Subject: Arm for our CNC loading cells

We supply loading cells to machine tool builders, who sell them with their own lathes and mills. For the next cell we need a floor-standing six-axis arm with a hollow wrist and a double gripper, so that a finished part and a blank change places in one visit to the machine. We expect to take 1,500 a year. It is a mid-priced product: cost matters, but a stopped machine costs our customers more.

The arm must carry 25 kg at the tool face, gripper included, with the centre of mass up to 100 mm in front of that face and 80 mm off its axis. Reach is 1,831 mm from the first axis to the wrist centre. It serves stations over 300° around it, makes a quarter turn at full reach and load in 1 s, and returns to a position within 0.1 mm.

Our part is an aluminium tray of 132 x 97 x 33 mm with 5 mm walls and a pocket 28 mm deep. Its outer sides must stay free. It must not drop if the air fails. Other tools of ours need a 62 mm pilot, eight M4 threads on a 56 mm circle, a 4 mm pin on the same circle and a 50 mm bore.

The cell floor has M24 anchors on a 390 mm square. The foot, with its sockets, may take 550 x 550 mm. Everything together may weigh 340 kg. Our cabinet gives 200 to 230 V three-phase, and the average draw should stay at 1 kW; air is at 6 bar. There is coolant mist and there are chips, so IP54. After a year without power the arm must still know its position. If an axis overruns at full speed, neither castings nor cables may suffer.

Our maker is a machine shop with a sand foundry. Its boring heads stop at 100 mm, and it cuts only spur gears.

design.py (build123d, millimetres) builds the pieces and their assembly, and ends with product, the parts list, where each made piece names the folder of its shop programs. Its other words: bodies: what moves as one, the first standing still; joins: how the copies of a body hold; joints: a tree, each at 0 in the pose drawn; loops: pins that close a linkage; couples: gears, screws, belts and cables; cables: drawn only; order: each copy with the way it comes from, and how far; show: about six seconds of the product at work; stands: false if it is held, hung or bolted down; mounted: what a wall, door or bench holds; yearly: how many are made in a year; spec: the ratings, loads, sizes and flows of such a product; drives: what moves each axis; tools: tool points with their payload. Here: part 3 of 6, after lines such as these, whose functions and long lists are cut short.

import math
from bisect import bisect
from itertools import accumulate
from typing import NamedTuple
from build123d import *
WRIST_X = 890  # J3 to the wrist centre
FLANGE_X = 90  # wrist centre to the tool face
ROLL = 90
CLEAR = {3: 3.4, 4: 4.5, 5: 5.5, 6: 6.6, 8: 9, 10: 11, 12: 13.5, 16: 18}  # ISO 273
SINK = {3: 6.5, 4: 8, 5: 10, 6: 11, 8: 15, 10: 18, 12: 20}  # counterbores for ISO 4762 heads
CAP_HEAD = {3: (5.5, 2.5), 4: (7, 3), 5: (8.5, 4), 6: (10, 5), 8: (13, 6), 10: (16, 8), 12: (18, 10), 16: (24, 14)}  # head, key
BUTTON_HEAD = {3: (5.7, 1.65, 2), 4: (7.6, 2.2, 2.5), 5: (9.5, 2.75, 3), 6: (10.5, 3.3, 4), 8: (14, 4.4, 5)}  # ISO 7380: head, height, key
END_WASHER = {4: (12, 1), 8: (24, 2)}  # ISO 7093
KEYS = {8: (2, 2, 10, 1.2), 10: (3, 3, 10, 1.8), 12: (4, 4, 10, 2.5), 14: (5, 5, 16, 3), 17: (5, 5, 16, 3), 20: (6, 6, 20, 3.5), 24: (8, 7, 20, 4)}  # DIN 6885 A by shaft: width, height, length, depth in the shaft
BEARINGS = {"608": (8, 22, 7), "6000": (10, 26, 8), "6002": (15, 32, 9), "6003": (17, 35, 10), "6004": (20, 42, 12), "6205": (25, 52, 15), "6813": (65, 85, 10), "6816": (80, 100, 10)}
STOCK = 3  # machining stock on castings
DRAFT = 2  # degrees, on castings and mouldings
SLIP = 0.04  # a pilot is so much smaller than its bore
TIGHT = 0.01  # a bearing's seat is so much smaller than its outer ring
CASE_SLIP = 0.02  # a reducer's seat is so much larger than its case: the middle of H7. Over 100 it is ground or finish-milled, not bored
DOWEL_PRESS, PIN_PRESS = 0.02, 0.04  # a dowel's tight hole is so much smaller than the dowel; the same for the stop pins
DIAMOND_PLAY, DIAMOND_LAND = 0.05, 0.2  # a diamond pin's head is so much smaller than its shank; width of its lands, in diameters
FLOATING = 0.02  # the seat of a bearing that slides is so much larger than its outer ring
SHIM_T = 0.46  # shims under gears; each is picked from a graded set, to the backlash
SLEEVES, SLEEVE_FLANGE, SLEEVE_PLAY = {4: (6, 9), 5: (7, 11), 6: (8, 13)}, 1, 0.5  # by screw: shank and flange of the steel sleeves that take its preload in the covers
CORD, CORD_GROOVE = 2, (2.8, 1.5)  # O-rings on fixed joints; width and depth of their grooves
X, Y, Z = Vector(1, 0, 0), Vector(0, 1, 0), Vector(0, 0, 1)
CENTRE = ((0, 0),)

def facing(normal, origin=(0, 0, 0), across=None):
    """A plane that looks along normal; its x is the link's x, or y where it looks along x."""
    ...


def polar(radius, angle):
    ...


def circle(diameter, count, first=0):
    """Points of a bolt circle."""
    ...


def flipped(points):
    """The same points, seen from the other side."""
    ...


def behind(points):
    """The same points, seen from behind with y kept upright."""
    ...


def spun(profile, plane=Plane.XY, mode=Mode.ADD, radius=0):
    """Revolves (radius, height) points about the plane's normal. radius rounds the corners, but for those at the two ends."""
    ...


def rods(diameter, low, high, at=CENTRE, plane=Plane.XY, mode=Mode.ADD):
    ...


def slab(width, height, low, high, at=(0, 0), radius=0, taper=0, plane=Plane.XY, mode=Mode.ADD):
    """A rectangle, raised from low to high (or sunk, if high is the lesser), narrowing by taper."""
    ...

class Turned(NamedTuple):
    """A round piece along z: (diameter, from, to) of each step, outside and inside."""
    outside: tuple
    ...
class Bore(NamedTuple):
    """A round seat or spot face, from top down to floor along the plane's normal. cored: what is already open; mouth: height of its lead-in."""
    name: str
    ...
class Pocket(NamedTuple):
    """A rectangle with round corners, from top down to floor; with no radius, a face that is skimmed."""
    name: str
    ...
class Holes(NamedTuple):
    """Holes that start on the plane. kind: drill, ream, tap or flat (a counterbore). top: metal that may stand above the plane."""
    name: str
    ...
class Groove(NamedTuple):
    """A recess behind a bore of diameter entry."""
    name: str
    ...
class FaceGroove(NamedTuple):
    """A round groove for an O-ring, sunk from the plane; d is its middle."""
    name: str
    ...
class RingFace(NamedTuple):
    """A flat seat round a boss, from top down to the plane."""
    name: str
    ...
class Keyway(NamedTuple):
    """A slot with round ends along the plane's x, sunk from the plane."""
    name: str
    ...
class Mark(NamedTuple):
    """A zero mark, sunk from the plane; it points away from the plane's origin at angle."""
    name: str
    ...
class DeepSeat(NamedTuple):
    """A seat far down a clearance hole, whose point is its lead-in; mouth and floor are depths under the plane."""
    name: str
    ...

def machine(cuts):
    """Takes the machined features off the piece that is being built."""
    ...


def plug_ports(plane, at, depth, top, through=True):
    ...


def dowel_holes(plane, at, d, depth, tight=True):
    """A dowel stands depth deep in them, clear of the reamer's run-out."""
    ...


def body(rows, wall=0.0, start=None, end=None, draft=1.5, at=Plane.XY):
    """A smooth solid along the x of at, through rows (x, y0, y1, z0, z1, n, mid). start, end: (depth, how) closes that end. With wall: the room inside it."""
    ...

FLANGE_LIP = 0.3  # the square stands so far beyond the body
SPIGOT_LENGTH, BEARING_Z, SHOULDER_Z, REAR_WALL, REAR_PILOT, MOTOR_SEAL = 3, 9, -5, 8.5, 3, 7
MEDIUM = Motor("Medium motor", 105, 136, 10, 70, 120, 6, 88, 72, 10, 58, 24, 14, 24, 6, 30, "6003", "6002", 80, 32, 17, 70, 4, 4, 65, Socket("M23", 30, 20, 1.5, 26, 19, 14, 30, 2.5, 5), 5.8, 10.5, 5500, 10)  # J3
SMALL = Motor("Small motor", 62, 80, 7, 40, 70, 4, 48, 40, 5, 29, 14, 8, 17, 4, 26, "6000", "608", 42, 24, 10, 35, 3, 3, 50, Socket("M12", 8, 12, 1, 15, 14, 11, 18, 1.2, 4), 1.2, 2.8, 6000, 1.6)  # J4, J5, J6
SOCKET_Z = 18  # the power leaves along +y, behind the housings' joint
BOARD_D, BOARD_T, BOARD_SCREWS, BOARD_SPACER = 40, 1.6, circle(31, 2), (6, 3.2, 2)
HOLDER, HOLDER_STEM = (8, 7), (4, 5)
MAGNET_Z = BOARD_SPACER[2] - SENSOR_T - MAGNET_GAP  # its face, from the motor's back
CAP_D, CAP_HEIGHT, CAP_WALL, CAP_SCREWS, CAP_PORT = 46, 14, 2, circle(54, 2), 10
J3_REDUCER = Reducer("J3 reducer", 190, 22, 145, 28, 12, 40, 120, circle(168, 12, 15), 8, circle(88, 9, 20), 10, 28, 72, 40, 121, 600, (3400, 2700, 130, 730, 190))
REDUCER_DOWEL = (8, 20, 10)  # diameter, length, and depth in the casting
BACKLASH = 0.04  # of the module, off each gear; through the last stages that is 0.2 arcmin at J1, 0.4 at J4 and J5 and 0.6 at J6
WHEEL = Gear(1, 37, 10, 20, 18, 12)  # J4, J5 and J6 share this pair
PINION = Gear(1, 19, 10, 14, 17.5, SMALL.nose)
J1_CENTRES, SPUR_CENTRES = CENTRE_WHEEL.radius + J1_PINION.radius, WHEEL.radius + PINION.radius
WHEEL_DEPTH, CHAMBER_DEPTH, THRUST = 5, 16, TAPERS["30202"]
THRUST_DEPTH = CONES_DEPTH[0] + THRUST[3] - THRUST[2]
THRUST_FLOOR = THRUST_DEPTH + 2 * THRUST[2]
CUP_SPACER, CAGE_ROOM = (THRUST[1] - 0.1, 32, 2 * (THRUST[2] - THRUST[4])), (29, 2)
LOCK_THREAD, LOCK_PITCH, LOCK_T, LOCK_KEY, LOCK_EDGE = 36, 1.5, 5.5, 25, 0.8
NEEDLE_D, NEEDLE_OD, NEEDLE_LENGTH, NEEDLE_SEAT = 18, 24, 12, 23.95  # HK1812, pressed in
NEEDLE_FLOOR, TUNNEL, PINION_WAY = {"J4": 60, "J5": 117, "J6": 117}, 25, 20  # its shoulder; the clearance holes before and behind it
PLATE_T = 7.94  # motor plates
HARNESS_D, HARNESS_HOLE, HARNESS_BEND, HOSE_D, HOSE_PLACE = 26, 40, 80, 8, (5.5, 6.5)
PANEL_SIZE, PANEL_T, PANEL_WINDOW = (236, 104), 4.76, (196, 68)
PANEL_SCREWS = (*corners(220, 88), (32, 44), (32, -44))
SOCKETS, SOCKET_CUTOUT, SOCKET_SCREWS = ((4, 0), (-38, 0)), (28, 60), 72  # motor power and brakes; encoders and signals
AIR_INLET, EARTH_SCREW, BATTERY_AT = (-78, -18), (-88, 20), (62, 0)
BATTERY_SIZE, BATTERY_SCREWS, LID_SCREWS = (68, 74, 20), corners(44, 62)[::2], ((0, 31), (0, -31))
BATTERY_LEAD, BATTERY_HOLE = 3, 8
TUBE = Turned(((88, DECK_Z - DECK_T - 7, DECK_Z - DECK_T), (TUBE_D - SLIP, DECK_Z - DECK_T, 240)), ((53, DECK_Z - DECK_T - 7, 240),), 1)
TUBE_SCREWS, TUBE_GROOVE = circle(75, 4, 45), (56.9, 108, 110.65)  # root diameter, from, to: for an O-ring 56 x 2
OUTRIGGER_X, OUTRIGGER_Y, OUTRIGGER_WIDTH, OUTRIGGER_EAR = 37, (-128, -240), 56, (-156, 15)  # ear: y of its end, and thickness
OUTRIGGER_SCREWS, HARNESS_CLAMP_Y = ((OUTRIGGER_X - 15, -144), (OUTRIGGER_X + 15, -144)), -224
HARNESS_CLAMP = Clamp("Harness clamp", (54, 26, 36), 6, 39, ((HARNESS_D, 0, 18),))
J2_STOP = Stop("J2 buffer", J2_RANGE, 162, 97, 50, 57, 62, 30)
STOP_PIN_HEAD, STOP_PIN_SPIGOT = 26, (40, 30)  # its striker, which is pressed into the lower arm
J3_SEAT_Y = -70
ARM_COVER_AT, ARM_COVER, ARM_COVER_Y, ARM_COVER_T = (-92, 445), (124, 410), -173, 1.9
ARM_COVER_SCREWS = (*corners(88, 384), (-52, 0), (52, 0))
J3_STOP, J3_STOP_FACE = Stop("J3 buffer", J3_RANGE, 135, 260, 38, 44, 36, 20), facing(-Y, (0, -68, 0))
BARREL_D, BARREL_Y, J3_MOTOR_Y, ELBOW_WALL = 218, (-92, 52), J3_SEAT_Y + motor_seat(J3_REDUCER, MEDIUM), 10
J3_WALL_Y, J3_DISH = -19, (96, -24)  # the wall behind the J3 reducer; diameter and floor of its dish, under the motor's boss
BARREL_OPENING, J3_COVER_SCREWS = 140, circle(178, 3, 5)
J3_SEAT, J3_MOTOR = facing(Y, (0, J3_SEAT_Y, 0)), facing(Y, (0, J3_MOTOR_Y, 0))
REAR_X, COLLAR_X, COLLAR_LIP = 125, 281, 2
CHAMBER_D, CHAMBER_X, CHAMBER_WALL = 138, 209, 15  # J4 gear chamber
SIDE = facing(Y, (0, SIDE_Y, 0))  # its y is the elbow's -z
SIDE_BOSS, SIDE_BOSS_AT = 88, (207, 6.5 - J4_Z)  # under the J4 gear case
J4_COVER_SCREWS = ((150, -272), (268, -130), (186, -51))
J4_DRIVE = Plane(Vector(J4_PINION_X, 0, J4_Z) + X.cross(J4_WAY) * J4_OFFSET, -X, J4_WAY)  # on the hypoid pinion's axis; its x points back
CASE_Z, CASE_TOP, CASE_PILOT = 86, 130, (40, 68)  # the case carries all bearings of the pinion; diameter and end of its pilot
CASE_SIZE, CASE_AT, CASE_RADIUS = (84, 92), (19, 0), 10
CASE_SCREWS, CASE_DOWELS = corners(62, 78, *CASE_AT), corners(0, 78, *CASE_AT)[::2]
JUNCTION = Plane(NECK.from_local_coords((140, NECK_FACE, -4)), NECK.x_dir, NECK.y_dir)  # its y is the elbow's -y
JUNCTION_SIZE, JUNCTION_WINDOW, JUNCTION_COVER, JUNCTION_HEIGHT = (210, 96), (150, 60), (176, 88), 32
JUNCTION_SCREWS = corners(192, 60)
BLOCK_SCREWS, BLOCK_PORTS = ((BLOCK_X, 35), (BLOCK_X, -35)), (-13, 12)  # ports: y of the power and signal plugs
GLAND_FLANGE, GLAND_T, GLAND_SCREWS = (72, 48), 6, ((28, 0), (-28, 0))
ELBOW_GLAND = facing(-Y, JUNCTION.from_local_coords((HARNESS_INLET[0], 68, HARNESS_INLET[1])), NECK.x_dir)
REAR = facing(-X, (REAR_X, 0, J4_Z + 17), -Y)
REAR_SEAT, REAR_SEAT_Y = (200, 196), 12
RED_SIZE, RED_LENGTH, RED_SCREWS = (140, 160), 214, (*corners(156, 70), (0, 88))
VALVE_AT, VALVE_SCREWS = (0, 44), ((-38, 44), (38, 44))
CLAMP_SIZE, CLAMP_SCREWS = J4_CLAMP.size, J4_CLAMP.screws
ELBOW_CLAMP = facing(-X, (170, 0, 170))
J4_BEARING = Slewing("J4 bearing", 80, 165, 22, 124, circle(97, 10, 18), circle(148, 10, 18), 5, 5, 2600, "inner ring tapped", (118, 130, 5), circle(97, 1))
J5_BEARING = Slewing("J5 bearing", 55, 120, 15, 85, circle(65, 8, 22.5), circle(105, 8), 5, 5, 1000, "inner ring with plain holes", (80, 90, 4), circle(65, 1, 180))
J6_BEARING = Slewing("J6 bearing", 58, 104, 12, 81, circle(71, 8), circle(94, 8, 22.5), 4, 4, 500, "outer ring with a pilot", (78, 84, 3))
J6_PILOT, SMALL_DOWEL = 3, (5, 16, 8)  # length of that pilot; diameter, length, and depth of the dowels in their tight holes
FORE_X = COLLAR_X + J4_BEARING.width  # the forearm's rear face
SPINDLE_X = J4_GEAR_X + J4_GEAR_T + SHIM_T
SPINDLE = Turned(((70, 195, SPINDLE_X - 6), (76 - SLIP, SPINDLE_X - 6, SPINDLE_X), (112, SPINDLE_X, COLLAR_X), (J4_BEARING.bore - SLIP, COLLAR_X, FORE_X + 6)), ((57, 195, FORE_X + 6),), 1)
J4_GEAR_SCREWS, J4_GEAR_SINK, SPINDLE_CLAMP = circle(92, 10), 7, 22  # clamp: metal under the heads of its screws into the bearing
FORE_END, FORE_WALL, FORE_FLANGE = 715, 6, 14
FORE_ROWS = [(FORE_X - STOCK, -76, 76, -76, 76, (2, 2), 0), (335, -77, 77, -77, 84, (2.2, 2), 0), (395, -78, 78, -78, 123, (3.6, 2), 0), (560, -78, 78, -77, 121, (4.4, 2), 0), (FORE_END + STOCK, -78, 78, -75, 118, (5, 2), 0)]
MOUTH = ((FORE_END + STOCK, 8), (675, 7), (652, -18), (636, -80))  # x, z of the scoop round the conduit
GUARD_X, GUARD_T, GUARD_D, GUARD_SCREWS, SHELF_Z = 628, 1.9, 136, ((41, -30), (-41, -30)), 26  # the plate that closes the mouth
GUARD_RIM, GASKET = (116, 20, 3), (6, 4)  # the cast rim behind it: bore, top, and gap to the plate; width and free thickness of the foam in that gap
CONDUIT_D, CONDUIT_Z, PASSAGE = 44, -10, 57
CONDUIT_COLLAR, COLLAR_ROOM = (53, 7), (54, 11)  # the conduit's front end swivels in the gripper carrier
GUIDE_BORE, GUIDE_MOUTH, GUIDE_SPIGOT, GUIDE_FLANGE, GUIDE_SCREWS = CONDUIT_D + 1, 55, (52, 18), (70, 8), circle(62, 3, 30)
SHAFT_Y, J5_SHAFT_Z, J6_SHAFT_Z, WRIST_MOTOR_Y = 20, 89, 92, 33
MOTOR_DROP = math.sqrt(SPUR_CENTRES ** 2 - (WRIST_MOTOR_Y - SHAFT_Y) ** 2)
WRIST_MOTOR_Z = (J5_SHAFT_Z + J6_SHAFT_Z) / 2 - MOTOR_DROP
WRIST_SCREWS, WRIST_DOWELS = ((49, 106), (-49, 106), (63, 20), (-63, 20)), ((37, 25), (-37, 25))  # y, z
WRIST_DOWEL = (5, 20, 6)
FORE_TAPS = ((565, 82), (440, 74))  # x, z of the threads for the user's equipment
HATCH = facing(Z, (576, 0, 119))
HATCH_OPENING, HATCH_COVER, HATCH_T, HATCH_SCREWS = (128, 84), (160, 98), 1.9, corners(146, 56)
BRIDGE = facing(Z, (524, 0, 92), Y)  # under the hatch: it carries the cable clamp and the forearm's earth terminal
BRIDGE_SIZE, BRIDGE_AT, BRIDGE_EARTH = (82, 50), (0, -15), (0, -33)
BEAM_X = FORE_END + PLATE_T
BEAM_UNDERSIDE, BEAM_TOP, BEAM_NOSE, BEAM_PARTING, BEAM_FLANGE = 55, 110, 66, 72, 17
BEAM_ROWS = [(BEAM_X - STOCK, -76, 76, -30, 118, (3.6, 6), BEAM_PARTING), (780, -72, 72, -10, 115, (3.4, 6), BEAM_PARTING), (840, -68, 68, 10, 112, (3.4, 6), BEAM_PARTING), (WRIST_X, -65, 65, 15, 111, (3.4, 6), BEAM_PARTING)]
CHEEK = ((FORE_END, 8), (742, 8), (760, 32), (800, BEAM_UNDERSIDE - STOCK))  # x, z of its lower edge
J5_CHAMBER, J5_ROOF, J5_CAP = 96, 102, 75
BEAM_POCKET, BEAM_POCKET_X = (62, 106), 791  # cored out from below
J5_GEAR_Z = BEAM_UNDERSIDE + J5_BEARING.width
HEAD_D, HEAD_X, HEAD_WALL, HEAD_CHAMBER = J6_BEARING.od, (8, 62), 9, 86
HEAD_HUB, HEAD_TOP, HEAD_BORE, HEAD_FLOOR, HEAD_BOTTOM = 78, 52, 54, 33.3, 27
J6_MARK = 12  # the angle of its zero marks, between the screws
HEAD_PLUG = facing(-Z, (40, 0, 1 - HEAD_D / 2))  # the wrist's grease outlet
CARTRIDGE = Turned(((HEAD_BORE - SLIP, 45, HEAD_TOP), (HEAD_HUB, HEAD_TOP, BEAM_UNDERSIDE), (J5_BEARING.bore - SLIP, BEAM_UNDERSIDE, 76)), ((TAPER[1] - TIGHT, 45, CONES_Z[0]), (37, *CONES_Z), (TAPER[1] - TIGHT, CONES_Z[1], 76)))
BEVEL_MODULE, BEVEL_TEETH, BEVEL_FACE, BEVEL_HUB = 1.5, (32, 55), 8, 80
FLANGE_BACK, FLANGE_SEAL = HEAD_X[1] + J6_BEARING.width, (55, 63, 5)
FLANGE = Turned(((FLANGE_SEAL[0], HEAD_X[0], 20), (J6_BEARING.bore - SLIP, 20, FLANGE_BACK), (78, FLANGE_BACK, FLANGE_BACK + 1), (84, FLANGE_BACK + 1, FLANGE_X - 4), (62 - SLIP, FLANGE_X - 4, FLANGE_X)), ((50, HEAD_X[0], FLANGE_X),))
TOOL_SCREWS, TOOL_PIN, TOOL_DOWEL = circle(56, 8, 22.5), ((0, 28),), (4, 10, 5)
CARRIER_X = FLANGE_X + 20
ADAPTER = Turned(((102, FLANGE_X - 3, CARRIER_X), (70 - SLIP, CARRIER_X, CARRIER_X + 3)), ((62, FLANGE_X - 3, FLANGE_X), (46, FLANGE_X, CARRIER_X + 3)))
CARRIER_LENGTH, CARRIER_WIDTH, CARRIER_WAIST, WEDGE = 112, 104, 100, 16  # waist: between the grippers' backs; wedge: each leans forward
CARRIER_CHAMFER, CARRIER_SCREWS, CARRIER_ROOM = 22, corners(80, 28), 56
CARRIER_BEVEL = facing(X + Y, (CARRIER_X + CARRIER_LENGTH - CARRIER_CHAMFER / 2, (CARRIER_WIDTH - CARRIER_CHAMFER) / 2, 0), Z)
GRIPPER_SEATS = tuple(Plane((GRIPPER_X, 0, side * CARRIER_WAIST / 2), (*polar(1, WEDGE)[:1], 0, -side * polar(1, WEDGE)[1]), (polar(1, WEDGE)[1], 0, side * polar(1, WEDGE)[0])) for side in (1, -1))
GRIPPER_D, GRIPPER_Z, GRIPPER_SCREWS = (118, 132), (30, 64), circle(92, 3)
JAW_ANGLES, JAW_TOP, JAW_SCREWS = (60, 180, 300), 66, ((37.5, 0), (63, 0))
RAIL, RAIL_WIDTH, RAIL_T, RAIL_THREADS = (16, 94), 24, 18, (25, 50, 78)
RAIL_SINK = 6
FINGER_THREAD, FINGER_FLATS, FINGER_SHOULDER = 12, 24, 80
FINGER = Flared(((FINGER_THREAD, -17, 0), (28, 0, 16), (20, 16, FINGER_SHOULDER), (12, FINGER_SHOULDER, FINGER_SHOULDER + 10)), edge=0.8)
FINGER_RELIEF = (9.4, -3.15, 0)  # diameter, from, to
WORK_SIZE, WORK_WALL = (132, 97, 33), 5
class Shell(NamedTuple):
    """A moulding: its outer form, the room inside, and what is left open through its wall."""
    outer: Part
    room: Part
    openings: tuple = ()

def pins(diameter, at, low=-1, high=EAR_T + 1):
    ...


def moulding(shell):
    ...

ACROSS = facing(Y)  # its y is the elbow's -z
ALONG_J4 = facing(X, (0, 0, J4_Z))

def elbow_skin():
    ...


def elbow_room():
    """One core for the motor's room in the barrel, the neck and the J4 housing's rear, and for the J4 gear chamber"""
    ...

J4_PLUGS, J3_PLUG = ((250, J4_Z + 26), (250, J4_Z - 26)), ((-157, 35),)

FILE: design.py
def elbow_cuts():
    out = facing(-Y)
    return [
        Bore("barrel's outer face", out, BARREL_D + 2, STOCK + 1 - BARREL_Y[0], -BARREL_Y[0], cored=J3_REDUCER.od - 8),
        Bore("room for the J3 reducer's flange", out, J3_REDUCER.od + 2, -BARREL_Y[0], -J3_SEAT_Y, cored=J3_REDUCER.spigot - 10, mouth=-BARREL_Y[0]),
        Bore("J3 reducer's seat", out, J3_REDUCER.spigot + CASE_SLIP, -J3_SEAT_Y, -J3_SEAT_Y - J3_REDUCER.back - 2, mouth=-J3_SEAT_Y),
        Bore("J3 motor's pilot", out, MEDIUM.spigot, 1 - J3_DISH[1], -J3_MOTOR_Y - STOCK - 1, cored=60),
        Holes("J3 reducer's screws", out.offset(-J3_SEAT_Y), J3_REDUCER.case_holes, "tap", 8, 18),
        dowel_holes(out.offset(-J3_SEAT_Y), flipped(J3_REDUCER.case_pin), *REDUCER_DOWEL[::2]),
        Mark("J3 zero mark", out.offset(-BARREL_Y[0]), 90, J3_REDUCER.od / 2 + 4, BARREL_D / 2),
        *J3_STOP.cuts(J3_STOP_FACE),
        *plug_ports(out.offset(83), J4_PLUGS, 23, 9),
        Pocket("cable gland's seat", ELBOW_GLAND, GLAND_FLANGE[0] + 4, GLAND_FLANGE[1] + 4, 4 * STOCK, 0, radius=GLAND_FLANGE[1] / 2),
        Bore("harness", ELBOW_GLAND, HARNESS_HOLE, 0, -42),
        Holes("cable gland's screws", ELBOW_GLAND, GLAND_SCREWS, "tap", 5, 12),
        RingFace("J4 motor cover's seat", SIDE, 350, SIDE_BOSS, STOCK + 1, (SIDE_BOSS_AT,)),
        Bore("J3 motor cover's seat", ACROSS, BARREL_D - 12, BARREL_Y[1] + 12, BARREL_Y[1], cored=BARREL_OPENING - 4),
        Bore("J3 motor's seat", ACROSS, MEDIUM.corner + 2, J3_MOTOR_Y + STOCK + 1, J3_MOTOR_Y, cored=MEDIUM.spigot - 2),
        Holes("J3 motor's screws", J3_MOTOR, MEDIUM.mounts, "tap", MEDIUM.screw, 11.6),
        Holes("J3 motor cover's screws", ACROSS.offset(BARREL_Y[1]), J3_COVER_SCREWS, "tap", 5, 12, True),
        Holes("J4 motor cover's screws", SIDE, J4_COVER_SCREWS, "tap", 4, 9),
        Bore("collar", ALONG_J4, 190, COLLAR_X + COLLAR_LIP + STOCK + 1, COLLAR_X + COLLAR_LIP, cored=CHAMBER_D - 10),
        Bore("J4 bearing's seat", ALONG_J4, J4_BEARING.od + SLIP, COLLAR_X + COLLAR_LIP, COLLAR_X, cored=CHAMBER_D - 10, mouth=COLLAR_X + COLLAR_LIP),
        Bore("gear chamber", ALONG_J4, CHAMBER_D, COLLAR_X, CHAMBER_X, cored=70),
        Bore("spindle's seal", ALONG_J4, 90, CHAMBER_X, CHAMBER_X - 10, cored=70, mouth=CHAMBER_X),
        Holes("J4 bearing's screws", ALONG_J4.offset(COLLAR_X), J4_BEARING.outer_holes, "tap", 5, 12),
        Mark("J4 zero mark", ALONG_J4.offset(COLLAR_X + COLLAR_LIP), 90, J4_BEARING.od / 2 + 3, J4_BEARING.od / 2 + 10),
        Pocket("valve cover's seat", REAR, *REAR_SEAT, STOCK + 14, 0, at=((0, REAR_SEAT_Y),)),
        Holes("valve cover's screws", REAR, RED_SCREWS, "tap", 4, 9),
        Holes("valves' screws", REAR, VALVE_SCREWS, "tap", 4, 11, True),
        Holes("cable clamp's seats", ELBOW_CLAMP, CLAMP_SCREWS, "flat", CLAMP_SIZE[1] + 1, 0, top=STOCK + 1),
        Holes("cable clamp's screws", ELBOW_CLAMP, CLAMP_SCREWS, "tap", 4, 8),
        Pocket("J4 gear case's seat", J4_DRIVE, CASE_SIZE[0] + 2, CASE_SIZE[1] + 5, CASE_Z + 50, CASE_Z, radius=CASE_RADIUS + 1, at=(CASE_AT,)),
        Bore("J4 gear case's pilot", J4_DRIVE, CASE_PILOT[0], CASE_Z, 52, mouth=CASE_Z),
        Holes("J4 gear case's screws", J4_DRIVE.offset(CASE_Z), CASE_SCREWS, "tap", 5, 14.5),
        Pocket("junction cover's seat", JUNCTION, JUNCTION_SIZE[0] + 10, JUNCTION_SIZE[1] + 10, STOCK + 7, 0),
        Holes("junction cover's screws", JUNCTION, JUNCTION_SCREWS, "tap", 4, 8),
        Holes("connector block's screws", JUNCTION, BLOCK_SCREWS, "tap", 4, 9),
        *plug_ports(JUNCTION.offset(-7), J3_PLUG, 10, 5, False),
        Holes("grease way to the J3 reducer", JUNCTION.offset(-7), J3_PLUG, "flat", 6, 38),
    ]


def make_elbow_housing():
    with BuildPart() as elbow:
        add(elbow_skin())
        add(elbow_room(), mode=Mode.SUBTRACT)
        machine(elbow_cuts())
    return elbow.part


# ---------------------------------------------------------------- Forearm
ALONG = facing(X)  # its x and y are the forearm's y and z
WRIST_SHAFTS = ((SHAFT_Y, J6_SHAFT_Z), (-SHAFT_Y, J5_SHAFT_Z))
WRIST_MOTORS = tuple((math.copysign(WRIST_MOTOR_Y, y), z - MOTOR_DROP) for y, z in WRIST_SHAFTS)
MOTOR_WINDOW = (2 * WRIST_MOTOR_Y + SMALL.frame + 2, J6_SHAFT_Z - J5_SHAFT_Z + SMALL.frame + 2)
RIM_X = GUARD_X - GUARD_RIM[2]


def mouth_outline(d, top, radius=4):
    """A circle on the J4 axis that is cut off at the height top."""
    with BuildSketch() as outline:
        Circle(d / 2)
        with Locations((0, top)):
            Rectangle(200, 100, align=(Align.CENTER, Align.MIN), mode=Mode.SUBTRACT)
        fillet(outline.vertices().group_by(Axis.Y)[-1], radius)
    return outline.sketch


def forearm_skin():
    with BuildPart() as skin:
        add(body(FORE_ROWS))
        slab(HATCH_COVER[0] + 4, HATCH_COVER[1] + 4, -10, STOCK, radius=14, taper=DRAFT, plane=HATCH)
    return skin.part


def forearm_room():
    """The core: the tube, the motors' hump over a shelf, and the scooped mouth."""
    inside, front = body(FORE_ROWS, FORE_WALL), FORE_END - 18
    with BuildPart() as walls:
        slab(200, 200, FORE_X - 10, FORE_X + FORE_FLANGE + STOCK, plane=ALONG)
        slab(200, 120, RIM_X - 12, RIM_X, at=(0, SHELF_Z + FORE_WALL - 60), plane=ALONG)
        extrude(ALONG.offset(RIM_X) * mouth_outline(*GUARD_RIM[:2]), -12, mode=Mode.SUBTRACT)
        slab(200, FORE_WALL, RIM_X - 1, front, at=(0, SHELF_Z + FORE_WALL / 2), plane=ALONG)
        rods(16, RIM_X - 12, GUARD_X + 2, GUARD_SCREWS, ALONG)
        slab(HATCH_COVER[0] + 4, HATCH_COVER[1] + 4, -11, 10, radius=14, plane=HATCH)
        slab(200, BRIDGE_SIZE[1] - 2, -10, STOCK, at=BRIDGE_AT, plane=BRIDGE)
        slab(200, 140, front, FORE_END + 10, at=(0, 70), plane=ALONG)
        for x, z in FORE_TAPS:
            rods(16, 62, 90, ((x, -z),), ACROSS)
    with BuildPart() as room:
        add(inside)
        add(walls.part, mode=Mode.SUBTRACT)
        rods(J4_BEARING.bore - 2 * STOCK, FORE_X - 10, FORE_X + 30, plane=ALONG)
        rods(PASSAGE - 6, front - 5, FORE_END + 10, plane=ALONG)
        slab(MOTOR_WINDOW[0] - 5, MOTOR_WINDOW[1] - 5, front - 5, FORE_END + 10, at=(0, WRIST_MOTOR_Z), radius=12, plane=ALONG)
        slab(HATCH_OPENING[0] + 2, HATCH_OPENING[1] + 2, -12, 30, radius=6, taper=DRAFT, plane=HATCH)
        with BuildSketch(Plane.XZ) as scoop:
            Polygon((FORE_END + 10, MOUTH[0][1]), *MOUTH[1:], (FORE_END + 10, MOUTH[-1][1]), align=None)
            fillet([v for v in scoop.vertices() if MOUTH[-1][0] + 1 < v.X < FORE_END], 28)
        extrude(amount=90, both=True)
    return room.part


def forearm_cuts():
    rear, front, side = facing(-X, (FORE_X, 0, 0), -Y), ALONG.offset(FORE_END), facing(Y, (0, 72, 0))
    return [
        Bore("rear face", rear, 160, STOCK + 1, 0, cored=70),
        Bore("spindle's pilot", rear, J4_BEARING.bore, 0, -FORE_FLANGE - STOCK - 1, cored=70, mouth=0),
        Groove("seat of the screws' heads", rear, 113, -FORE_FLANGE, -FORE_FLANGE - 5, J4_BEARING.bore),
        Holes("screws into the J4 bearing", rear, J4_BEARING.inner_holes, "drill", CLEAR[J4_BEARING.inner_screw], FORE_FLANGE, True),
        dowel_holes(rear, behind(J4_BEARING.dowel), *SMALL_DOWEL[::2]),
        Mark("zero mark", rear, 90 - ROLL, 70, 77),
        Pocket("front face", front, 170, 130, STOCK + 1, 0, at=((0, 62),)),
        Pocket("motors' window", front, *MOTOR_WINDOW, 0, -19, radius=8, at=((0, WRIST_MOTOR_Z),)),
        Pocket("way for their sockets", front, 2 * WRIST_MOTOR_Y + 20, 16, 0, -19, radius=5, at=((0, 97),)),
        Holes("wrist's screws", front, WRIST_SCREWS, "tap", 6, 12),
        Holes("ways for the driver", front, [(y, z) for y, z in J4_BEARING.inner_holes if 0 < z < SHELF_Z], "drill", 10, 19, True),
        dowel_holes(front, WRIST_DOWELS, *WRIST_DOWEL[::2], tight=False),
        Holes("guard's seats", ALONG.offset(GUARD_X), GUARD_SCREWS, "flat", 18, 0, top=STOCK),
        Holes("guard's screws", ALONG.offset(GUARD_X), GUARD_SCREWS, "tap", 4, 9),
        Holes("user's threads, seats", side, flipped(FORE_TAPS), "flat", 11, 0, top=5),
        Holes("user's threads", side, flipped(FORE_TAPS), "tap", 6, 10, True),
        Pocket("hatch cover's seat", HATCH, HATCH_COVER[0] + 6, HATCH_COVER[1] + 30, STOCK + 1.5, 0),
        Holes("hatch cover's screws", HATCH, HATCH_SCREWS, "tap", 4, 7),
        Pocket("bridge", BRIDGE, *BRIDGE_SIZE, STOCK + 1, 0, radius=5, at=(BRIDGE_AT,)),
        Holes("cable clamp's screws", BRIDGE, CLAMP_SCREWS, "tap", 4, 10, True),
        Holes("earth terminal's screw", BRIDGE, (BRIDGE_EARTH,), "tap", 5, 10, True),
    ]


def make_forearm():
    with BuildPart() as forearm:
        add(forearm_skin())
        add(forearm_room(), mode=Mode.SUBTRACT)
        machine(forearm_cuts())
    return forearm.part


# ---------------------------------------------------------------- Wrist beam
J5_UP, J5_DOWN = facing(Z, (WRIST_X, 0, 0)), facing(-Z, (WRIST_X, 0, 0))


def beam_skin():
    r, low, top = BEAM_NOSE, BEAM_UNDERSIDE - STOCK, BEAM_TOP + STOCK
    with BuildPart() as beam:
        add(body(BEAM_ROWS))
        with BuildSketch(Plane.XZ):
            Polygon(*CHEEK, (WRIST_X + 10, CHEEK[-1][1]), (WRIST_X + 10, -50), (FORE_END, -50), align=None)
        extrude(amount=90, both=True, mode=Mode.SUBTRACT)
        with BuildSketch(ALONG.offset(FORE_END)) as tunnel:  # the conduit passes between the cheeks
            Polygon((-32, -5), (32, -5), (30, 38), (-30, 38), align=None)
            fillet(tunnel.vertices().group_by(Axis.Y)[-1], 24)
        extrude(amount=120, dir=X, mode=Mode.SUBTRACT)
        with BuildSketch(Plane(J5_UP.origin, X, -Y)) as nose:
            Polygon((0, low - 0.5), (r - 0.8, low - 0.5), (r, BEAM_PARTING), (r - 1.5, top - 6), (J5_CAP / 2 + 4, top), (0, top), align=None)
            fillet([v for v in nose.vertices() if abs(v.Y - top + 6) < 0.1], 20)
        revolve(axis=Axis(J5_UP.origin, Z))
        slab(*BEAM_POCKET, CHEEK[2][1] - 4, BEAM_PARTING - 2, at=(BEAM_POCKET_X, 0), radius=12, taper=DRAFT, mode=Mode.SUBTRACT)
    return beam.part


def beam_room():
    """The core: the J5 gear chamber, open at both ends."""
    low, top, wide, narrow = BEAM_UNDERSIDE - STOCK - 20, BEAM_TOP + STOCK + 15, J5_CHAMBER / 2 - STOCK, J5_CAP / 2 - STOCK
    with BuildPart() as room:
        spun([(0, low), (wide - 1.5, low), (wide, BEAM_PARTING), (wide - 1, J5_ROOF - STOCK), (narrow, J5_ROOF - STOCK), (narrow - 1, top), (0, top)], J5_UP)
    return room.part


def pinion_seat(plane, shafts, motors):
    """The spur chamber and the tapered roller bearings' seats, from the chamber's face; the lock ring's thread is tapped in the same bore, and holds over 40 kN"""
    floor = plane.offset(-CHAMBER_DEPTH)
    return [
        Bore("wheels' room", plane, 2 * WHEEL.radius + 5, 0, -CHAMBER_DEPTH, at=shafts),
        Bore("pinions' room", plane, 2 * PINION.radius + 6, 0, -CHAMBER_DEPTH, at=motors),
        Holes("room for their end screws", floor, motors, "flat", 12, 4),
        Bore("tapered roller bearings", plane, THRUST[1], -CHAMBER_DEPTH, -THRUST_FLOOR, at=shafts),
        Holes("lock rings", floor, shafts, "tap", LOCK_THREAD, THRUST_DEPTH + LOCK_PITCH - CHAMBER_DEPTH, pitch=LOCK_PITCH),
        Bore("room for their cages", plane, CAGE_ROOM[0], -THRUST_FLOOR, -THRUST_FLOOR - CAGE_ROOM[1], at=shafts),
    ]


WRIST_PLUGS = ((790, SHAFT_Y), (790, -SHAFT_Y))


def beam_cuts():
    rear, seat, needle = facing(-X, (BEAM_X, 0, 0), -Y), BEAM_X + BEAM_FLANGE, NEEDLE_FLOOR["J5"] - THRUST_FLOOR - CAGE_ROOM[1]
    shafts = behind(WRIST_SHAFTS)
    return [
        Pocket("rear face", rear, 170, 130, STOCK + 1, 0, at=((0, 62),)),
        *pinion_seat(rear, shafts, behind(WRIST_MOTORS)),
        DeepSeat("needle bearings", rear.offset(-THRUST_FLOOR - CAGE_ROOM[1]), shafts, TUNNEL, NEEDLE_SEAT, needle - NEEDLE_LENGTH - 2, needle),
        Holes("pinions' ways", rear.offset(-NEEDLE_FLOOR["J5"]), shafts, "drill", PINION_WAY, 20, True),
        Holes("screws into the forearm", rear, WRIST_SCREWS, "drill", CLEAR[6], BEAM_FLANGE + 1, True),
        dowel_holes(rear, WRIST_DOWELS, *WRIST_DOWEL[::2]),
        Pocket("underside", J5_DOWN, 172, 160, STOCK + 1.5 - BEAM_UNDERSIDE, -BEAM_UNDERSIDE, at=((-6, 0),)),
        Bore("J5 bearing's seat", J5_DOWN, J5_BEARING.od + SLIP, -BEAM_UNDERSIDE, -J5_GEAR_Z, cored=84, mouth=-BEAM_UNDERSIDE),
        Bore("gear chamber", J5_DOWN, J5_CHAMBER, -J5_GEAR_Z, -J5_ROOF, cored=66),
        Holes("J5 bearing's screws", J5_DOWN.offset(-J5_GEAR_Z), J5_BEARING.outer_holes, "tap", 5, 9),
        Mark("zero mark", J5_DOWN.offset(-BEAM_UNDERSIDE), -90, J5_BEARING.od / 2 + 2.5, BEAM_NOSE),
        Pocket("seats of the lower screws", facing(-Z), 50, 24, -5, -26.5, radius=5, at=tuple((seat + 25, math.copysign(abs(y) + 4, y)) for y, _ in WRIST_SCREWS[2:])),
        Bore("cap's face", J5_UP, 100, BEAM_TOP + STOCK + 1, BEAM_TOP, cored=66),
        Bore("sealing cap", J5_UP, J5_CAP, BEAM_TOP, J5_ROOF - 1, cored=66, mouth=BEAM_TOP),
        *plug_ports(Plane.XY.offset(BEAM_TOP + 1), WRIST_PLUGS, 12, 4),
        Pocket("seats of the upper screws", Plane.XY, 60, 26, 119, 100, radius=5, at=tuple((seat + 30, math.copysign(abs(y) + 4, y)) for y, _ in WRIST_SCREWS[:2])),
        Pocket("way for their driver", Plane.XY, 170, 22, 116, 102.5, radius=8, at=tuple((seat + 125, math.copysign(abs(y) + 6, y)) for y, _ in WRIST_SCREWS[:2])),
    ]

def make_wrist_beam():
    with BuildPart() as beam:
        add(beam_skin())
        add(beam_room(), mode=Mode.SUBTRACT)
        machine(beam_cuts())
    return beam.part


# ---------------------------------------------------------------- Head
def head_skin():
    r = HEAD_D / 2
    with BuildPart() as skin:
        with BuildSketch() as half:
            Polygon((HEAD_X[0] - 2, 0), (HEAD_X[1] + STOCK, 0), (HEAD_X[1] + STOCK, r), (HEAD_X[0] + 1, r), (HEAD_X[0] - 0.5, 33), align=None)
            fillet([v for v in half.vertices() if v.Y == r and v.X < 20], 9)
        revolve(axis=Axis.X)
        spun([(0, HEAD_BOTTOM - 1), (HEAD_HUB / 2 - 8, HEAD_BOTTOM), (HEAD_HUB / 2, HEAD_BOTTOM + 8), (HEAD_HUB / 2, HEAD_TOP + STOCK), (0, HEAD_TOP + STOCK)])
    return skin.part


def head_room():
    with BuildPart() as room:
        rods(HEAD_CHAMBER - 4, HEAD_X[0] + HEAD_WALL + 2, HEAD_X[1] + 10, plane=ALONG)
        rods(J6_BEARING.bore - 6, -50, HEAD_X[1], plane=ALONG)
    return room.part


def head_cuts():
    wall = HEAD_X[0] + HEAD_WALL
    return [
        Bore("front face", ALONG, HEAD_D + 8, HEAD_X[1] + STOCK + 1, HEAD_X[1], cored=78),
        Bore("gear chamber", ALONG, HEAD_CHAMBER, HEAD_X[1], wall, cored=50, mouth=HEAD_X[1]),
        Bore("flange's seal", ALONG, FLANGE_SEAL[1], wall, wall - FLANGE_SEAL[2], cored=50, mouth=wall),
        Bore("seal's shoulder", ALONG, FLANGE_SEAL[0] + 2, wall - FLANGE_SEAL[2], HEAD_X[0] - 3, cored=50),
        Mark("J6 zero mark", ALONG.offset(HEAD_X[1]), J6_MARK, HEAD_D / 2 - 2, HEAD_D / 2 + 1),
        Holes("J6 bearing's screws", ALONG.offset(HEAD_X[1]), J6_BEARING.outer_holes, "tap", 4, 11),
        Pocket("top", Plane.XY, 120, 96, HEAD_TOP + 4, HEAD_TOP, at=((12, 0),)),
        Bore("cartridge's seat", Plane.XY, HEAD_BORE, HEAD_TOP, HEAD_FLOOR, mouth=HEAD_TOP),
        Holes("screws from the J5 gear", Plane.XY.offset(HEAD_TOP), J5_BEARING.inner_holes, "tap", 5, 10),
        dowel_holes(Plane.XY.offset(HEAD_TOP), J5_BEARING.dowel, *SMALL_DOWEL[::2]),
        *plug_ports(HEAD_PLUG, CENTRE, 10, 2),
    ]


def make_head():
    with BuildPart() as head:
        add(head_skin())
        add(head_room(), mode=Mode.SUBTRACT)
        machine(head_cuts())
    return head.part


# ---------------------------------------------------------------- Gripper carrier, jaws and workpiece
def carrier_blank():
    """A wedge, sawn from a bar with two bevelled edges."""
    w, c = CARRIER_WIDTH / 2, CARRIER_CHAMFER
    front = CARRIER_X + CARRIER_LENGTH
    with BuildPart() as blank:
        with BuildSketch():
            Polygon((CARRIER_X, -w), (front - c, -w), (front, c - w), (front, w - c), (front - c, w), (CARRIER_X, w), align=None)
        extrude(amount=100, both=True)
        for seat in GRIPPER_SEATS:
            split(bisect_by=seat, keep=Keep.BOTTOM)
    return blank.part


def carrier_cuts():
    rear, front = facing(-X, (CARRIER_X, 0, 0), -Y), ALONG.offset(CARRIER_X + CARRIER_LENGTH)
    cuts = [
        Bore("adapter's pilot", rear, 70, 0, -4, mouth=0),
        Bore("conduit's collar", rear, COLLAR_ROOM[0], -4, -COLLAR_ROOM[1]),
        Bore("way for the tool lines", rear, 46, -COLLAR_ROOM[1], -62),
        Holes("screws into the adapter", rear, CARRIER_SCREWS, "drill", CLEAR[6], 26, True),
        Holes("wells of these screws", front, CARRIER_SCREWS, "flat", 12, CARRIER_LENGTH - 25),
        Holes("nozzle's thread", CARRIER_BEVEL, CENTRE, "tap", 8, 18),
    ]
    for seat in GRIPPER_SEATS:
        cuts += [Bore("gripper's pilot and hose room", seat, CARRIER_ROOM, 0, -50, mouth=0), Holes("gripper's screws", seat, GRIPPER_SCREWS, "tap", 6, 13)]
    return cuts


def make_gripper_carrier():
    with BuildPart() as carrier:
        add(carrier_blank())
        machine(carrier_cuts())
    return carrier.part


def rail_cuts():
    top = Plane.XY.offset(RAIL_T)
    return [
        Holes("screws into the jaw", top, JAW_SCREWS, "drill", CLEAR[5], RAIL_T, True),
        Holes("their counterbores", top, JAW_SCREWS, "flat", SINK[5], RAIL_SINK),
        Holes("finger positions", top, tuple((x, 0) for x in RAIL_THREADS), "tap", FINGER_THREAD, RAIL_T, True),
    ]


def make_jaw_rail():
    with BuildPart() as rail:
        slab(RAIL[1] - RAIL[0], RAIL_WIDTH, 0, RAIL_T, at=(sum(RAIL) / 2, 0))
        machine(rail_cuts())
    return rail.part


def make_workpiece():
    length, width, height = WORK_SIZE
    with BuildPart() as work:
        slab(length, width, 0, height)
        slab(length - 2 * WORK_WALL, width - 2 * WORK_WALL, 0, height - WORK_WALL, radius=8, mode=Mode.SUBTRACT)
    return work.part


def guard_plate():
    with BuildSketch() as outline:
        add(mouth_outline(GUARD_D, SHELF_Z - 1))
        with Locations((0, CONDUIT_Z)):
            Circle(GUIDE_SPIGOT[0] / 2 + 0.2, mode=Mode.SUBTRACT)
            with Locations(*GUIDE_SCREWS):
                Circle(CLEAR[3] / 2, mode=Mode.SUBTRACT)
        with Locations(*GUARD_SCREWS):
            Circle(CLEAR[4] / 2, mode=Mode.SUBTRACT)
    return outline.sketch


def make_mouth_guard():
    with BuildPart() as guard:
        extrude(guard_plate(), GUARD_T)
    return guard.part


def outrigger_plate():
    """It carries the harness's clamp on the turret"""
    with BuildSketch() as outline:
        with Locations((OUTRIGGER_X, sum(OUTRIGGER_Y) / 2)):
            RectangleRounded(OUTRIGGER_WIDTH, OUTRIGGER_Y[0] - OUTRIGGER_Y[1], 6)
        with Locations(*OUTRIGGER_SCREWS):
            Circle(CLEAR[8] / 2, mode=Mode.SUBTRACT)
    return outline.sketch


def outrigger_cuts():
    return [Holes("clamp's screws", Plane((OUTRIGGER_X, HARNESS_CLAMP_Y, PLATE_T)), HARNESS_CLAMP.screws, "tap", HARNESS_CLAMP.screw, PLATE_T, True)]


def make_outrigger():
    with BuildPart() as plate:
        extrude(outrigger_plate(), PLATE_T)
        machine(outrigger_cuts())
    return plate.part


def cover_plate(size, radius, screws):
    with BuildSketch() as outline:
        RectangleRounded(*size, radius)
        with Locations(*screws):
            Circle(CLEAR[4] / 2, mode=Mode.SUBTRACT)
    return outline.sketch


def arm_cover_plate():
    return cover_plate(ARM_COVER, 28, ARM_COVER_SCREWS)


def make_arm_cable_cover():
    with BuildPart() as cover:
        extrude(arm_cover_plate(), ARM_COVER_T)
    return cover.part


def hatch_plate():
    return cover_plate(HATCH_COVER, 12, HATCH_SCREWS)


def make_hatch_cover():
    with BuildPart() as cover:
        extrude(hatch_plate(), HATCH_T)
    return cover.part


GEAR_SHIMS = {  # outside, inside, screws' holes
    "J4 gear shim": (SPINDLE.outside[2][0] - 2, 76.5, J4_GEAR_SCREWS, CLEAR[5]),
    "J5 gear shim": (78, J5_BEARING.bore + 0.5, J5_BEARING.inner_holes, CLEAR[5]),
    "Bevel wheel shim": (BEVEL_HUB - 1, J6_BEARING.bore + 0.5, J6_BEARING.inner_holes, CLEAR[4])}


def shim_plate(name):
    outside, inside, screws, hole = GEAR_SHIMS[name]
    with BuildSketch() as outline:
        Circle(outside / 2)
        Circle(inside / 2, mode=Mode.SUBTRACT)
        with Locations(*screws):
            Circle(hole / 2, mode=Mode.SUBTRACT)
    return outline.sketch


def make_gear_shim(name):
    with BuildPart() as shim:
        extrude(shim_plate(name), SHIM_T)
    return shim.part


def pair(at, spacing):
    return (at[0], at[1] + spacing / 2), (at[0], at[1] - spacing / 2)


def panel_plate():
    """The base's connector plate"""
    with BuildSketch() as outline:
        RectangleRounded(*PANEL_SIZE, 6)
        with Locations(*SOCKETS):
            RectangleRounded(*SOCKET_CUTOUT, 2, mode=Mode.SUBTRACT)
        with Locations(*PANEL_SCREWS):
            Circle(CLEAR[5] / 2, mode=Mode.SUBTRACT)
        with Locations(AIR_INLET):
            Circle(8.5, mode=Mode.SUBTRACT)  # bulkhead fitting, G 3/8
        with Locations(BATTERY_AT):
            Circle(BATTERY_HOLE / 2, mode=Mode.SUBTRACT)
    return outline.sketch


def panel_cuts():
    face, at = Plane.XY.offset(PANEL_T), (*(p for socket in SOCKETS for p in pair(socket, SOCKET_SCREWS)), *((BATTERY_AT[0] + x, BATTERY_AT[1] + y) for x, y in BATTERY_SCREWS))
    return [Holes("sockets and battery box", face, at, "tap", 4, PANEL_T, True), Holes("earth stud", face, (EARTH_SCREW,), "tap", 5, PANEL_T, True)]


def make_connector_plate():
    with BuildPart() as plate:
        extrude(panel_plate(), PANEL_T)
        machine(panel_cuts())
    return plate.part


# ---------------------------------------------------------------- Turned pieces
def turned(blank, cuts=(), grooves=()):
    with BuildPart() as piece:
        spun(blank.profile())
        for d, low, high in grooves:
            spun([(d / 2, low), (d / 2 + 3, low), (d / 2 + 3, high), (d / 2, high)], mode=Mode.SUBTRACT)
        machine(cuts)
    return piece.part


STOP_PIN = Turned(((STOP_PIN_SPIGOT[0], -STOP_PIN_SPIGOT[1], 0), (J2_STOP.striker, 0, STOP_PIN_HEAD)), edge=1.5)


def tube_cuts():
    return [Holes("screws into the base", facing(-Z, (0, 0, TUBE.outside[0][1])), TUBE_SCREWS, "drill", CLEAR[5], 7, True)]


def make_cable_tube():
    return turned(TUBE, tube_cuts(), [TUBE_GROOVE])


def spindle_cuts():
    rear, collar = facing(-Z, (0, 0, SPINDLE_X)), COLLAR_X - SPINDLE_X
    return [
        Holes("screws into the bearing", Plane.XY.offset(COLLAR_X), J4_BEARING.inner_holes, "drill", CLEAR[5], SPINDLE_CLAMP + 1, True),
        Holes("their counterbores", rear, J4_BEARING.inner_holes, "flat", SINK[5], collar - SPINDLE_CLAMP),
        Holes("ring gear's screws", rear, J4_GEAR_SCREWS, "tap", 5, 12),
    ]


def make_j4_spindle():
    return turned(SPINDLE, spindle_cuts())


def cartridge_cuts():
    under = facing(-Z, (0, 0, HEAD_TOP))
    return [
        Holes("screws into the head, and the dowel", under, J5_BEARING.inner_holes + J5_BEARING.dowel, "drill", CLEAR[5], BEAM_UNDERSIDE - HEAD_TOP, True),
        Mark("J5 zero mark", under, -90, HEAD_HUB / 2 - 2, HEAD_HUB / 2 + 1),
    ]


def make_j5_cartridge():
    return turned(CARTRIDGE, cartridge_cuts())


def flange_cuts():
    face, disc = Plane.XY.offset(FLANGE_X), Plane.XY.offset(FLANGE_X - 4)
    return [
        Holes("screws into the bevel wheel", disc, J6_BEARING.inner_holes, "drill", CLEAR[4], FLANGE_X - 4 - FLANGE_BACK, True),
        Holes("their counterbores", disc, J6_BEARING.inner_holes, "flat", SINK[4] - 0.5, 5),
        Holes("tool's screws", face, TOOL_SCREWS, "tap", 4, 8),
        Holes("tool's pin", face, TOOL_PIN, "ream", 4, 6),
        Mark("zero mark", disc, J6_MARK, 40, 43),
    ]


def make_tool_flange():
    return turned(FLANGE, flange_cuts())


def adapter_cuts():
    front, rear = Plane.XY.offset(CARRIER_X + 3), facing(-Z, (0, 0, FLANGE_X))
    return [
        Holes("screws into the flange", front, TOOL_SCREWS, "drill", CLEAR[4], CARRIER_X + 3 - FLANGE_X, True),
        Holes("their counterbores", front, TOOL_SCREWS, "flat", SINK[4], CARRIER_X + 3 - FLANGE_X - 10),
        Holes("carrier's screws", Plane.XY.offset(CARRIER_X), CARRIER_SCREWS, "tap", 6, 13),
        Holes("room for the pin's lead-in", rear, flipped(TOOL_PIN), "flat", 6.5, 0, top=FLANGE_X - ADAPTER.outside[0][1]),
        Holes("pin", rear, flipped(TOOL_PIN), "ream", 4 - DOWEL_PRESS, 6),
    ]


def make_tool_adapter():
    return turned(ADAPTER, adapter_cuts())


def finger_cuts():
    return [Pocket("spanner flat", facing(side * X, across=Y), 16, 12, FINGER_FLATS / 2 + 3, FINGER_FLATS / 2, at=((0, side * 10.5),)) for side in (1, -1)]


def make_finger():
    return turned(FINGER, finger_cuts(), [FINGER_RELIEF])


def make_bearing_lock_ring():
    """It is tightened by its hexagon, through which the spur wheel's hub then passes."""
    with BuildPart() as lock:
        spun(Turned(((LOCK_THREAD, 0, LOCK_T),), edge=LOCK_EDGE).profile())
        hexagon(LOCK_KEY, 0, LOCK_T, Mode.SUBTRACT)
    return lock.part


# ---------------------------------------------------------------- Motors' pieces
def housing_blank(m):
    bearing = BEARINGS[m.front][1]
    return Turned(
        ((m.spigot - SLIP, -SPIGOT_LENGTH, 0), (m.corner, 0, m.flange), (m.frame, m.flange, m.joint)),
        ((m.seal, -SPIGOT_LENGTH, MOTOR_SEAL - SPIGOT_LENGTH), (m.seal - 3, MOTOR_SEAL - SPIGOT_LENGTH, BEARING_Z), (bearing - TIGHT, BEARING_Z, m.room), (m.stator - 3, m.room, m.stack_z), (m.stator + 0.05, m.stack_z, m.joint)))


def housing_cuts(m):
    face = facing(-Z)
    flats = tuple(Plane((0, 0, 0), Vector(*polar(1, 90 * k)), -Z) for k in range(4))
    return [
        *(Pocket("flat of the flange", plane, (m.corner - m.frame) / 2 + 2, m.corner, 0.2, -m.flange - 0.2, at=(((m.corner + m.frame) / 4 + 1 + FLANGE_LIP, 0),)) for plane in flats),
        FaceGroove("O-ring's groove", face, m.spigot + 3 * CORD, *CORD_GROOVE),
        Holes("mounting screws", face, m.mounts, "drill", CLEAR[m.screw], m.flange, True),
        Holes("tie screws", Plane.XY.offset(m.joint), m.ties, "tap", m.tie, math.ceil(m.tie_length - m.length + m.joint) + 1),
    ]


def brake_housing_blank(m):
    bearing, floor = BEARINGS[m.rear][1], m.length - REAR_WALL
    return Turned(
        ((m.stator, m.joint - REAR_PILOT, m.joint), (m.frame, m.joint, m.length)),
        ((m.brake + 2, m.joint - REAR_PILOT, m.wall_z), (bearing + FLOATING, m.wall_z, floor), (bearing - 5, floor, floor + 1), (min(bearing - 7, 24), floor + 1, m.length)), 0.3)


def socket_seat(m):
    """Its x runs along the motor, toward the back."""
    return Plane((0, m.frame / 2 - m.socket.sunk, m.joint + SOCKET_Z), Z, Y)


def brake_screws(m):
    return circle(m.brake_pcd, 3, 30)


def brake_housing_cuts(m):
    back, half = Plane.XY.offset(m.length), (m.length - m.joint) / 2
    wall = (m.frame - m.brake) / 2
    return [
        Holes("tie screws", back, m.ties, "drill", CLEAR[m.tie], half + 1, True),
        Holes("brake's screws", back, brake_screws(m), "tap", m.brake_screw, m.length - m.wall_z, True),
        Holes("encoder board and cap", back, BOARD_SCREWS + CAP_SCREWS, "tap", 3, 5.3),
        Bore("way for the leads, past the brake", facing(-Z, (0, 0, m.joint)), round(wall - 1), REAR_PILOT, 4 - SOCKET_Z, at=((0, -m.brake / 2 - 1),)),
        Holes("tie screws, from the front", facing(-Z, (0, 0, m.joint)), m.ties, "drill", CLEAR[m.tie], half, True),
        Holes("socket's seat", socket_seat(m), CENTRE, "flat", m.socket.body + 1, 0, top=m.socket.sunk),
        Holes("socket", socket_seat(m), CENTRE, "tap", m.socket.thread, wall - 1, True, pitch=m.socket.pitch),
    ]


def shaft_blank(m):
    front, rear = BEARINGS[m.front][0], BEARINGS[m.rear][0]
    seat = m.stack_z + m.stack + 1
    return Turned((
        (m.nose - 0.01, SHOULDER_Z - m.nose_length, SHOULDER_Z), (front, SHOULDER_Z, m.room), (front + 4, m.room, m.stack_z - 2), (m.core + 4, m.stack_z - 2, m.stack_z),
        (m.core - 0.03, m.stack_z, seat), (m.brake_bore - 0.02, seat, m.rear_z), (rear, m.rear_z, m.length + MAGNET_Z - HOLDER[1])), edge=0.3)


def shaft_keys(m):
    """Shaft diameter and the height of each key's middle."""
    return (m.nose, SHOULDER_Z - 2 - KEYS[m.nose][2] / 2), (m.brake_bore, m.brake_z + 2 + KEYS[m.brake_bore][2] / 2)


def keyway(shaft, z):
    width, _, length, depth = KEYS[shaft]
    return Keyway("keyway", Plane((shaft / 2, 0, z), Z, X), length, width, depth)


def shaft_ends(m):
    return [
        Holes("pinion's screw", facing(-Z, (0, 0, SHOULDER_Z - m.nose_length)), CENTRE, "tap", m.end_screw, 2 * m.end_screw + 1),
        Holes("magnet holder's seat", Plane.XY.offset(m.length + MAGNET_Z - HOLDER[1]), CENTRE, "flat", HOLDER_STEM[0] + 0.1, HOLDER_STEM[1] + 0.5),
    ]


def shaft_cuts(m):
    return [keyway(*key) for key in shaft_keys(m)]


def make_motor_housing(m):
    return turned(housing_blank(m), housing_cuts(m))


def make_brake_housing(m):
    return turned(brake_housing_blank(m), brake_housing_cuts(m))


def make_motor_shaft(m):
    return turned(shaft_blank(m), shaft_ends(m) + shaft_cuts(m))


def cap_shell():
    r, h, w = CAP_D / 2, CAP_HEIGHT, CAP_WALL
    with BuildPart() as outer:
        spun([(0, 0), (r, 0), (r - 0.4, h), (0, h)])
        fillet(outer.edges().group_by(Axis.Z)[-1], 1.5 * w)
        with BuildSketch():
            SlotCenterToCenter(2 * CAP_SCREWS[0][0], 7.6)
        extrude(amount=w, taper=DRAFT)
    with BuildPart() as room:
        spun([(0, -1), (r - w, -1), (r - w - 0.4, h - w), (0, h - w)])
        fillet(room.edges().group_by(Axis.Z)[-1], w / 2)
    with BuildPart() as port:
        slab(CAP_PORT, 12, -1, CAP_PORT, at=(0, r), taper=DRAFT)
    return Shell(outer.part, room.part, (*pins(CLEAR[3], CAP_SCREWS), port.part))


def make_encoder_cap():
    return moulding(cap_shell())


def make_encoder_board():
    """Carries a magnetic angle sensor on its underside, a turn counter that sleeps on the backup cells, and an RS-485 driver."""
    with BuildPart() as board:
        rods(BOARD_D, 0, BOARD_T)
        rods(3.2, 0, BOARD_T, BOARD_SCREWS, mode=Mode.SUBTRACT)
    return board.part


# ---------------------------------------------------------------- Spur gears, gear case and motor plates
def flank(module, teeth, thinning):
    """(radius, half angle) of an involute tooth, from its base circle, or from just above its root if that is higher, to its tip; 20 degrees of pressure angle."""
    pitch, pressure = module * teeth / 2, math.radians(20)
    base, root = pitch * math.cos(pressure), pitch - 1.25 * module
    low = max(base, root + 0.35 * module)
    involute = lambda a: math.tan(a) - a
    radii = [low + (pitch + module - low) * (k / 4) ** 1.3 for k in range(5)]
    return [(r, (math.pi * module / 2 - thinning) / (2 * pitch) + involute(pressure) - involute(math.acos(base / r))) for r in radii]


def hub_keyway(shaft):
    """Width, and reach from the axis, of a hub's keyway."""
    width, height, _, depth = KEYS[shaft]
    return width + 0.02, shaft / 2 + height - depth + 0.2


def cut_keyway(shaft, low, high):
    width, reach = hub_keyway(shaft)
    slab(reach, width, low, high, at=(reach / 2, 0), mode=Mode.SUBTRACT)


def make_gear(g):
    side, root, step = flank(g.module, g.teeth, BACKLASH * g.module), g.radius - 1.25 * g.module, 2 * math.pi / g.teeth
    at = lambda r, a: (r * math.cos(a), r * math.sin(a))
    foot = side[0][1] + 0.2 * g.module / root
    with BuildPart() as gear:
        spun(g.blank().profile())
        with BuildSketch(Plane.XY.offset(-1)):
            with BuildLine():
                Spline(*(at(r, a) for r, a in side))
                Spline(*(at(r, step - a) for r, a in side))
                Polyline(at(*side[0]), at(root, foot), at(root, step - foot), at(side[0][0], step - side[0][1]))
                Polyline(at(*side[-1]), at(side[-1][0] + g.module, side[-1][1]), at(side[-1][0] + g.module, step - side[-1][1]), at(side[-1][0], step - side[-1][1]))
            make_face()
        gap = extrude(amount=g.width + 1.01, mode=Mode.PRIVATE)
        with PolarLocations(0, g.teeth):
            add(gap, mode=Mode.SUBTRACT)
        if g.keyed:
            cut_keyway(g.bore, 0, g.length)
    return gear.part


J4_MOTOR_AT = ((SPUR_CENTRES, 0),)


def case_cuts():
    top, mouth, floor = Plane.XY.offset(CASE_TOP), -THRUST_FLOOR - CAGE_ROOM[1], -NEEDLE_FLOOR["J4"]
    return [
        *pinion_seat(top, CENTRE, J4_MOTOR_AT),
        Bore("needle bearing", top, NEEDLE_SEAT, mouth, floor, mouth=mouth),
        Holes("pinion's way", top.offset(floor), CENTRE, "drill", PINION_WAY, CASE_TOP + floor - CASE_PILOT[1], True),
        Holes("screws into the elbow", top, CASE_SCREWS, "drill", CLEAR[5], CASE_TOP - CASE_Z, True),
        dowel_holes(top, CASE_DOWELS, *SMALL_DOWEL[::2]),
    ]


def make_j4_gear_case():
    with BuildPart() as case:
        slab(*CASE_SIZE, CASE_Z, CASE_TOP, at=CASE_AT, radius=CASE_RADIUS)
        rods(CASE_PILOT[0] - SLIP, CASE_PILOT[1], CASE_Z)
        machine(case_cuts())
    return case.part


def motor_seats(motors, dowels):
    top = Plane.XY.offset(PLATE_T)
    return [
        Bore("motors' pilots", top, SMALL.spigot, 0, -PLATE_T - 0.5, cored=SMALL.spigot - 2, mouth=0, at=motors),
        Holes("motors' screws", top, tuple((x + u, y + v) for x, y in motors for u, v in SMALL.mounts), "tap", SMALL.screw, PLATE_T, True),
        Holes("dowels", top, dowels, "ream", SMALL_DOWEL[0] + DOWEL_PRESS, PLATE_T, True),
    ]


def j4_plate():
    with BuildSketch() as outline:
        with Locations(CASE_AT):
            RectangleRounded(*CASE_SIZE, CASE_RADIUS)
        with Locations(*J4_MOTOR_AT):
            Circle(SMALL.spigot / 2 - 1, mode=Mode.SUBTRACT)
        with Locations(*CASE_SCREWS):
            Circle(3, mode=Mode.SUBTRACT)
    return outline.sketch


def make_j4_motor_plate():
    with BuildPart() as plate:
        extrude(j4_plate(), PLATE_T)
        machine(motor_seats(J4_MOTOR_AT, CASE_DOWELS))
    return plate.part


def wrist_plate():
    """Between forearm and wrist beam; it follows their outline."""
    with BuildSketch() as outline:
        with BuildLine():
            Polyline((-76, 8), (76, 8), (74, 117), (-74, 117), close=True)
        make_face()
        fillet(outline.vertices().group_by(Axis.Y)[-1], 32)
        Circle(PASSAGE / 2 - 2, mode=Mode.SUBTRACT)
        with Locations(*behind(WRIST_MOTORS)):
            Circle(SMALL.spigot / 2 - 1, mode=Mode.SUBTRACT)
        with Locations(*WRIST_SCREWS):
            Circle(CLEAR[6] / 2, mode=Mode.SUBTRACT)
    return outline.sketch


def make_wrist_motor_plate():
    with BuildPart() as plate:
        extrude(wrist_plate(), PLATE_T)
        machine(motor_seats(behind(WRIST_MOTORS), WRIST_DOWELS))
    return plate.part


# ---------------------------------------------------------------- Standard parts
def hexagon(across, low, high, mode=Mode.ADD):
    with BuildSketch(Plane.XY.offset(low)) as outline:
        RegularPolygon(across / 2, 6, major_radius=False)
    extrude(outline.sketch, high - low, mode=mode)


def ring(outside, inside, low, high, mode=Mode.ADD):
    spun([(inside / 2, low), (outside / 2, low), (outside / 2, high), (inside / 2, high)], mode=mode)


def make_ring(outside, inside, height):
    with BuildPart() as piece:
        ring(outside, inside, 0, height)
    return piece.part


def make_end_washer(d):
    return make_ring(END_WASHER[d][0], d * 1.06, END_WASHER[d][1])


def make_sleeve(screw, length):
    """Its flange stands over the cover."""
    (shank, flange), bore = SLEEVES[screw], CLEAR[screw] / 2
    with BuildPart() as sleeve:
        spun([(bore, 0), (shank / 2, 0), (shank / 2, length), (flange / 2, length), (flange / 2, length + SLEEVE_FLANGE), (bore, length + SLEEVE_FLANGE)])
    return sleeve.part


def make_nut(across, d, height):
    with BuildPart() as nut:
        hexagon(across, 0, height)
        rods(d, 0, height, mode=Mode.SUBTRACT)
    return nut.part


def make_pin(d, length):
    return turned(Turned(((d, 0, length),), edge=d / 12))


def make_diamond_pin(d, length, depth):
    """Its head, beyond depth, bears only on two lands along y: it clocks a piece, and gives way along x."""
    land = DIAMOND_LAND * d / 2
    with BuildPart() as pin:
        spun(Turned(((d, 0, depth), (d - DIAMOND_PLAY, depth, length)), edge=d / 12).profile())
        with BuildSketch(Plane.XY.offset(depth)):
            Circle(d)
            Polygon((0.4 * d, 0), (land, d / 2), (-land, d / 2), (-0.4 * d, 0), (-land, -d / 2), (land, -d / 2), align=None, mode=Mode.SUBTRACT)
        extrude(amount=length - depth, mode=Mode.SUBTRACT)
    return pin.part


def make_screw(d, length):
    head, key = CAP_HEAD[d]
    with BuildPart() as screw:
        spun([(0, -length), (0.4 * d, -length), (d / 2, 0.1 * d - length), (d / 2, 0), (head / 2, 0), (head / 2, 0.9 * d), (head / 2 - 0.1 * d, d), (0, d)])
        hexagon(key, 0.45 * d, d, Mode.SUBTRACT)
    return screw.part


def make_button_screw(d, length):
    head, height, key = BUTTON_HEAD[d]
    with BuildPart() as screw:
        spun([(0, -length), (0.4 * d, -length), (d / 2, 0.1 * d - length), (d / 2, 0), (head / 2, 0), (head / 2, 0.15 * height), (0.38 * head, 0.7 * height), (0.22 * head + 0.2, height), (0, height)])
        hexagon(key, 0.35 * height, height, Mode.SUBTRACT)
    return screw.part


def make_key(width, height, length):
    with BuildPart() as key:
        with BuildSketch():
            SlotOverall(length, width)
        extrude(amount=height)
    return key.part
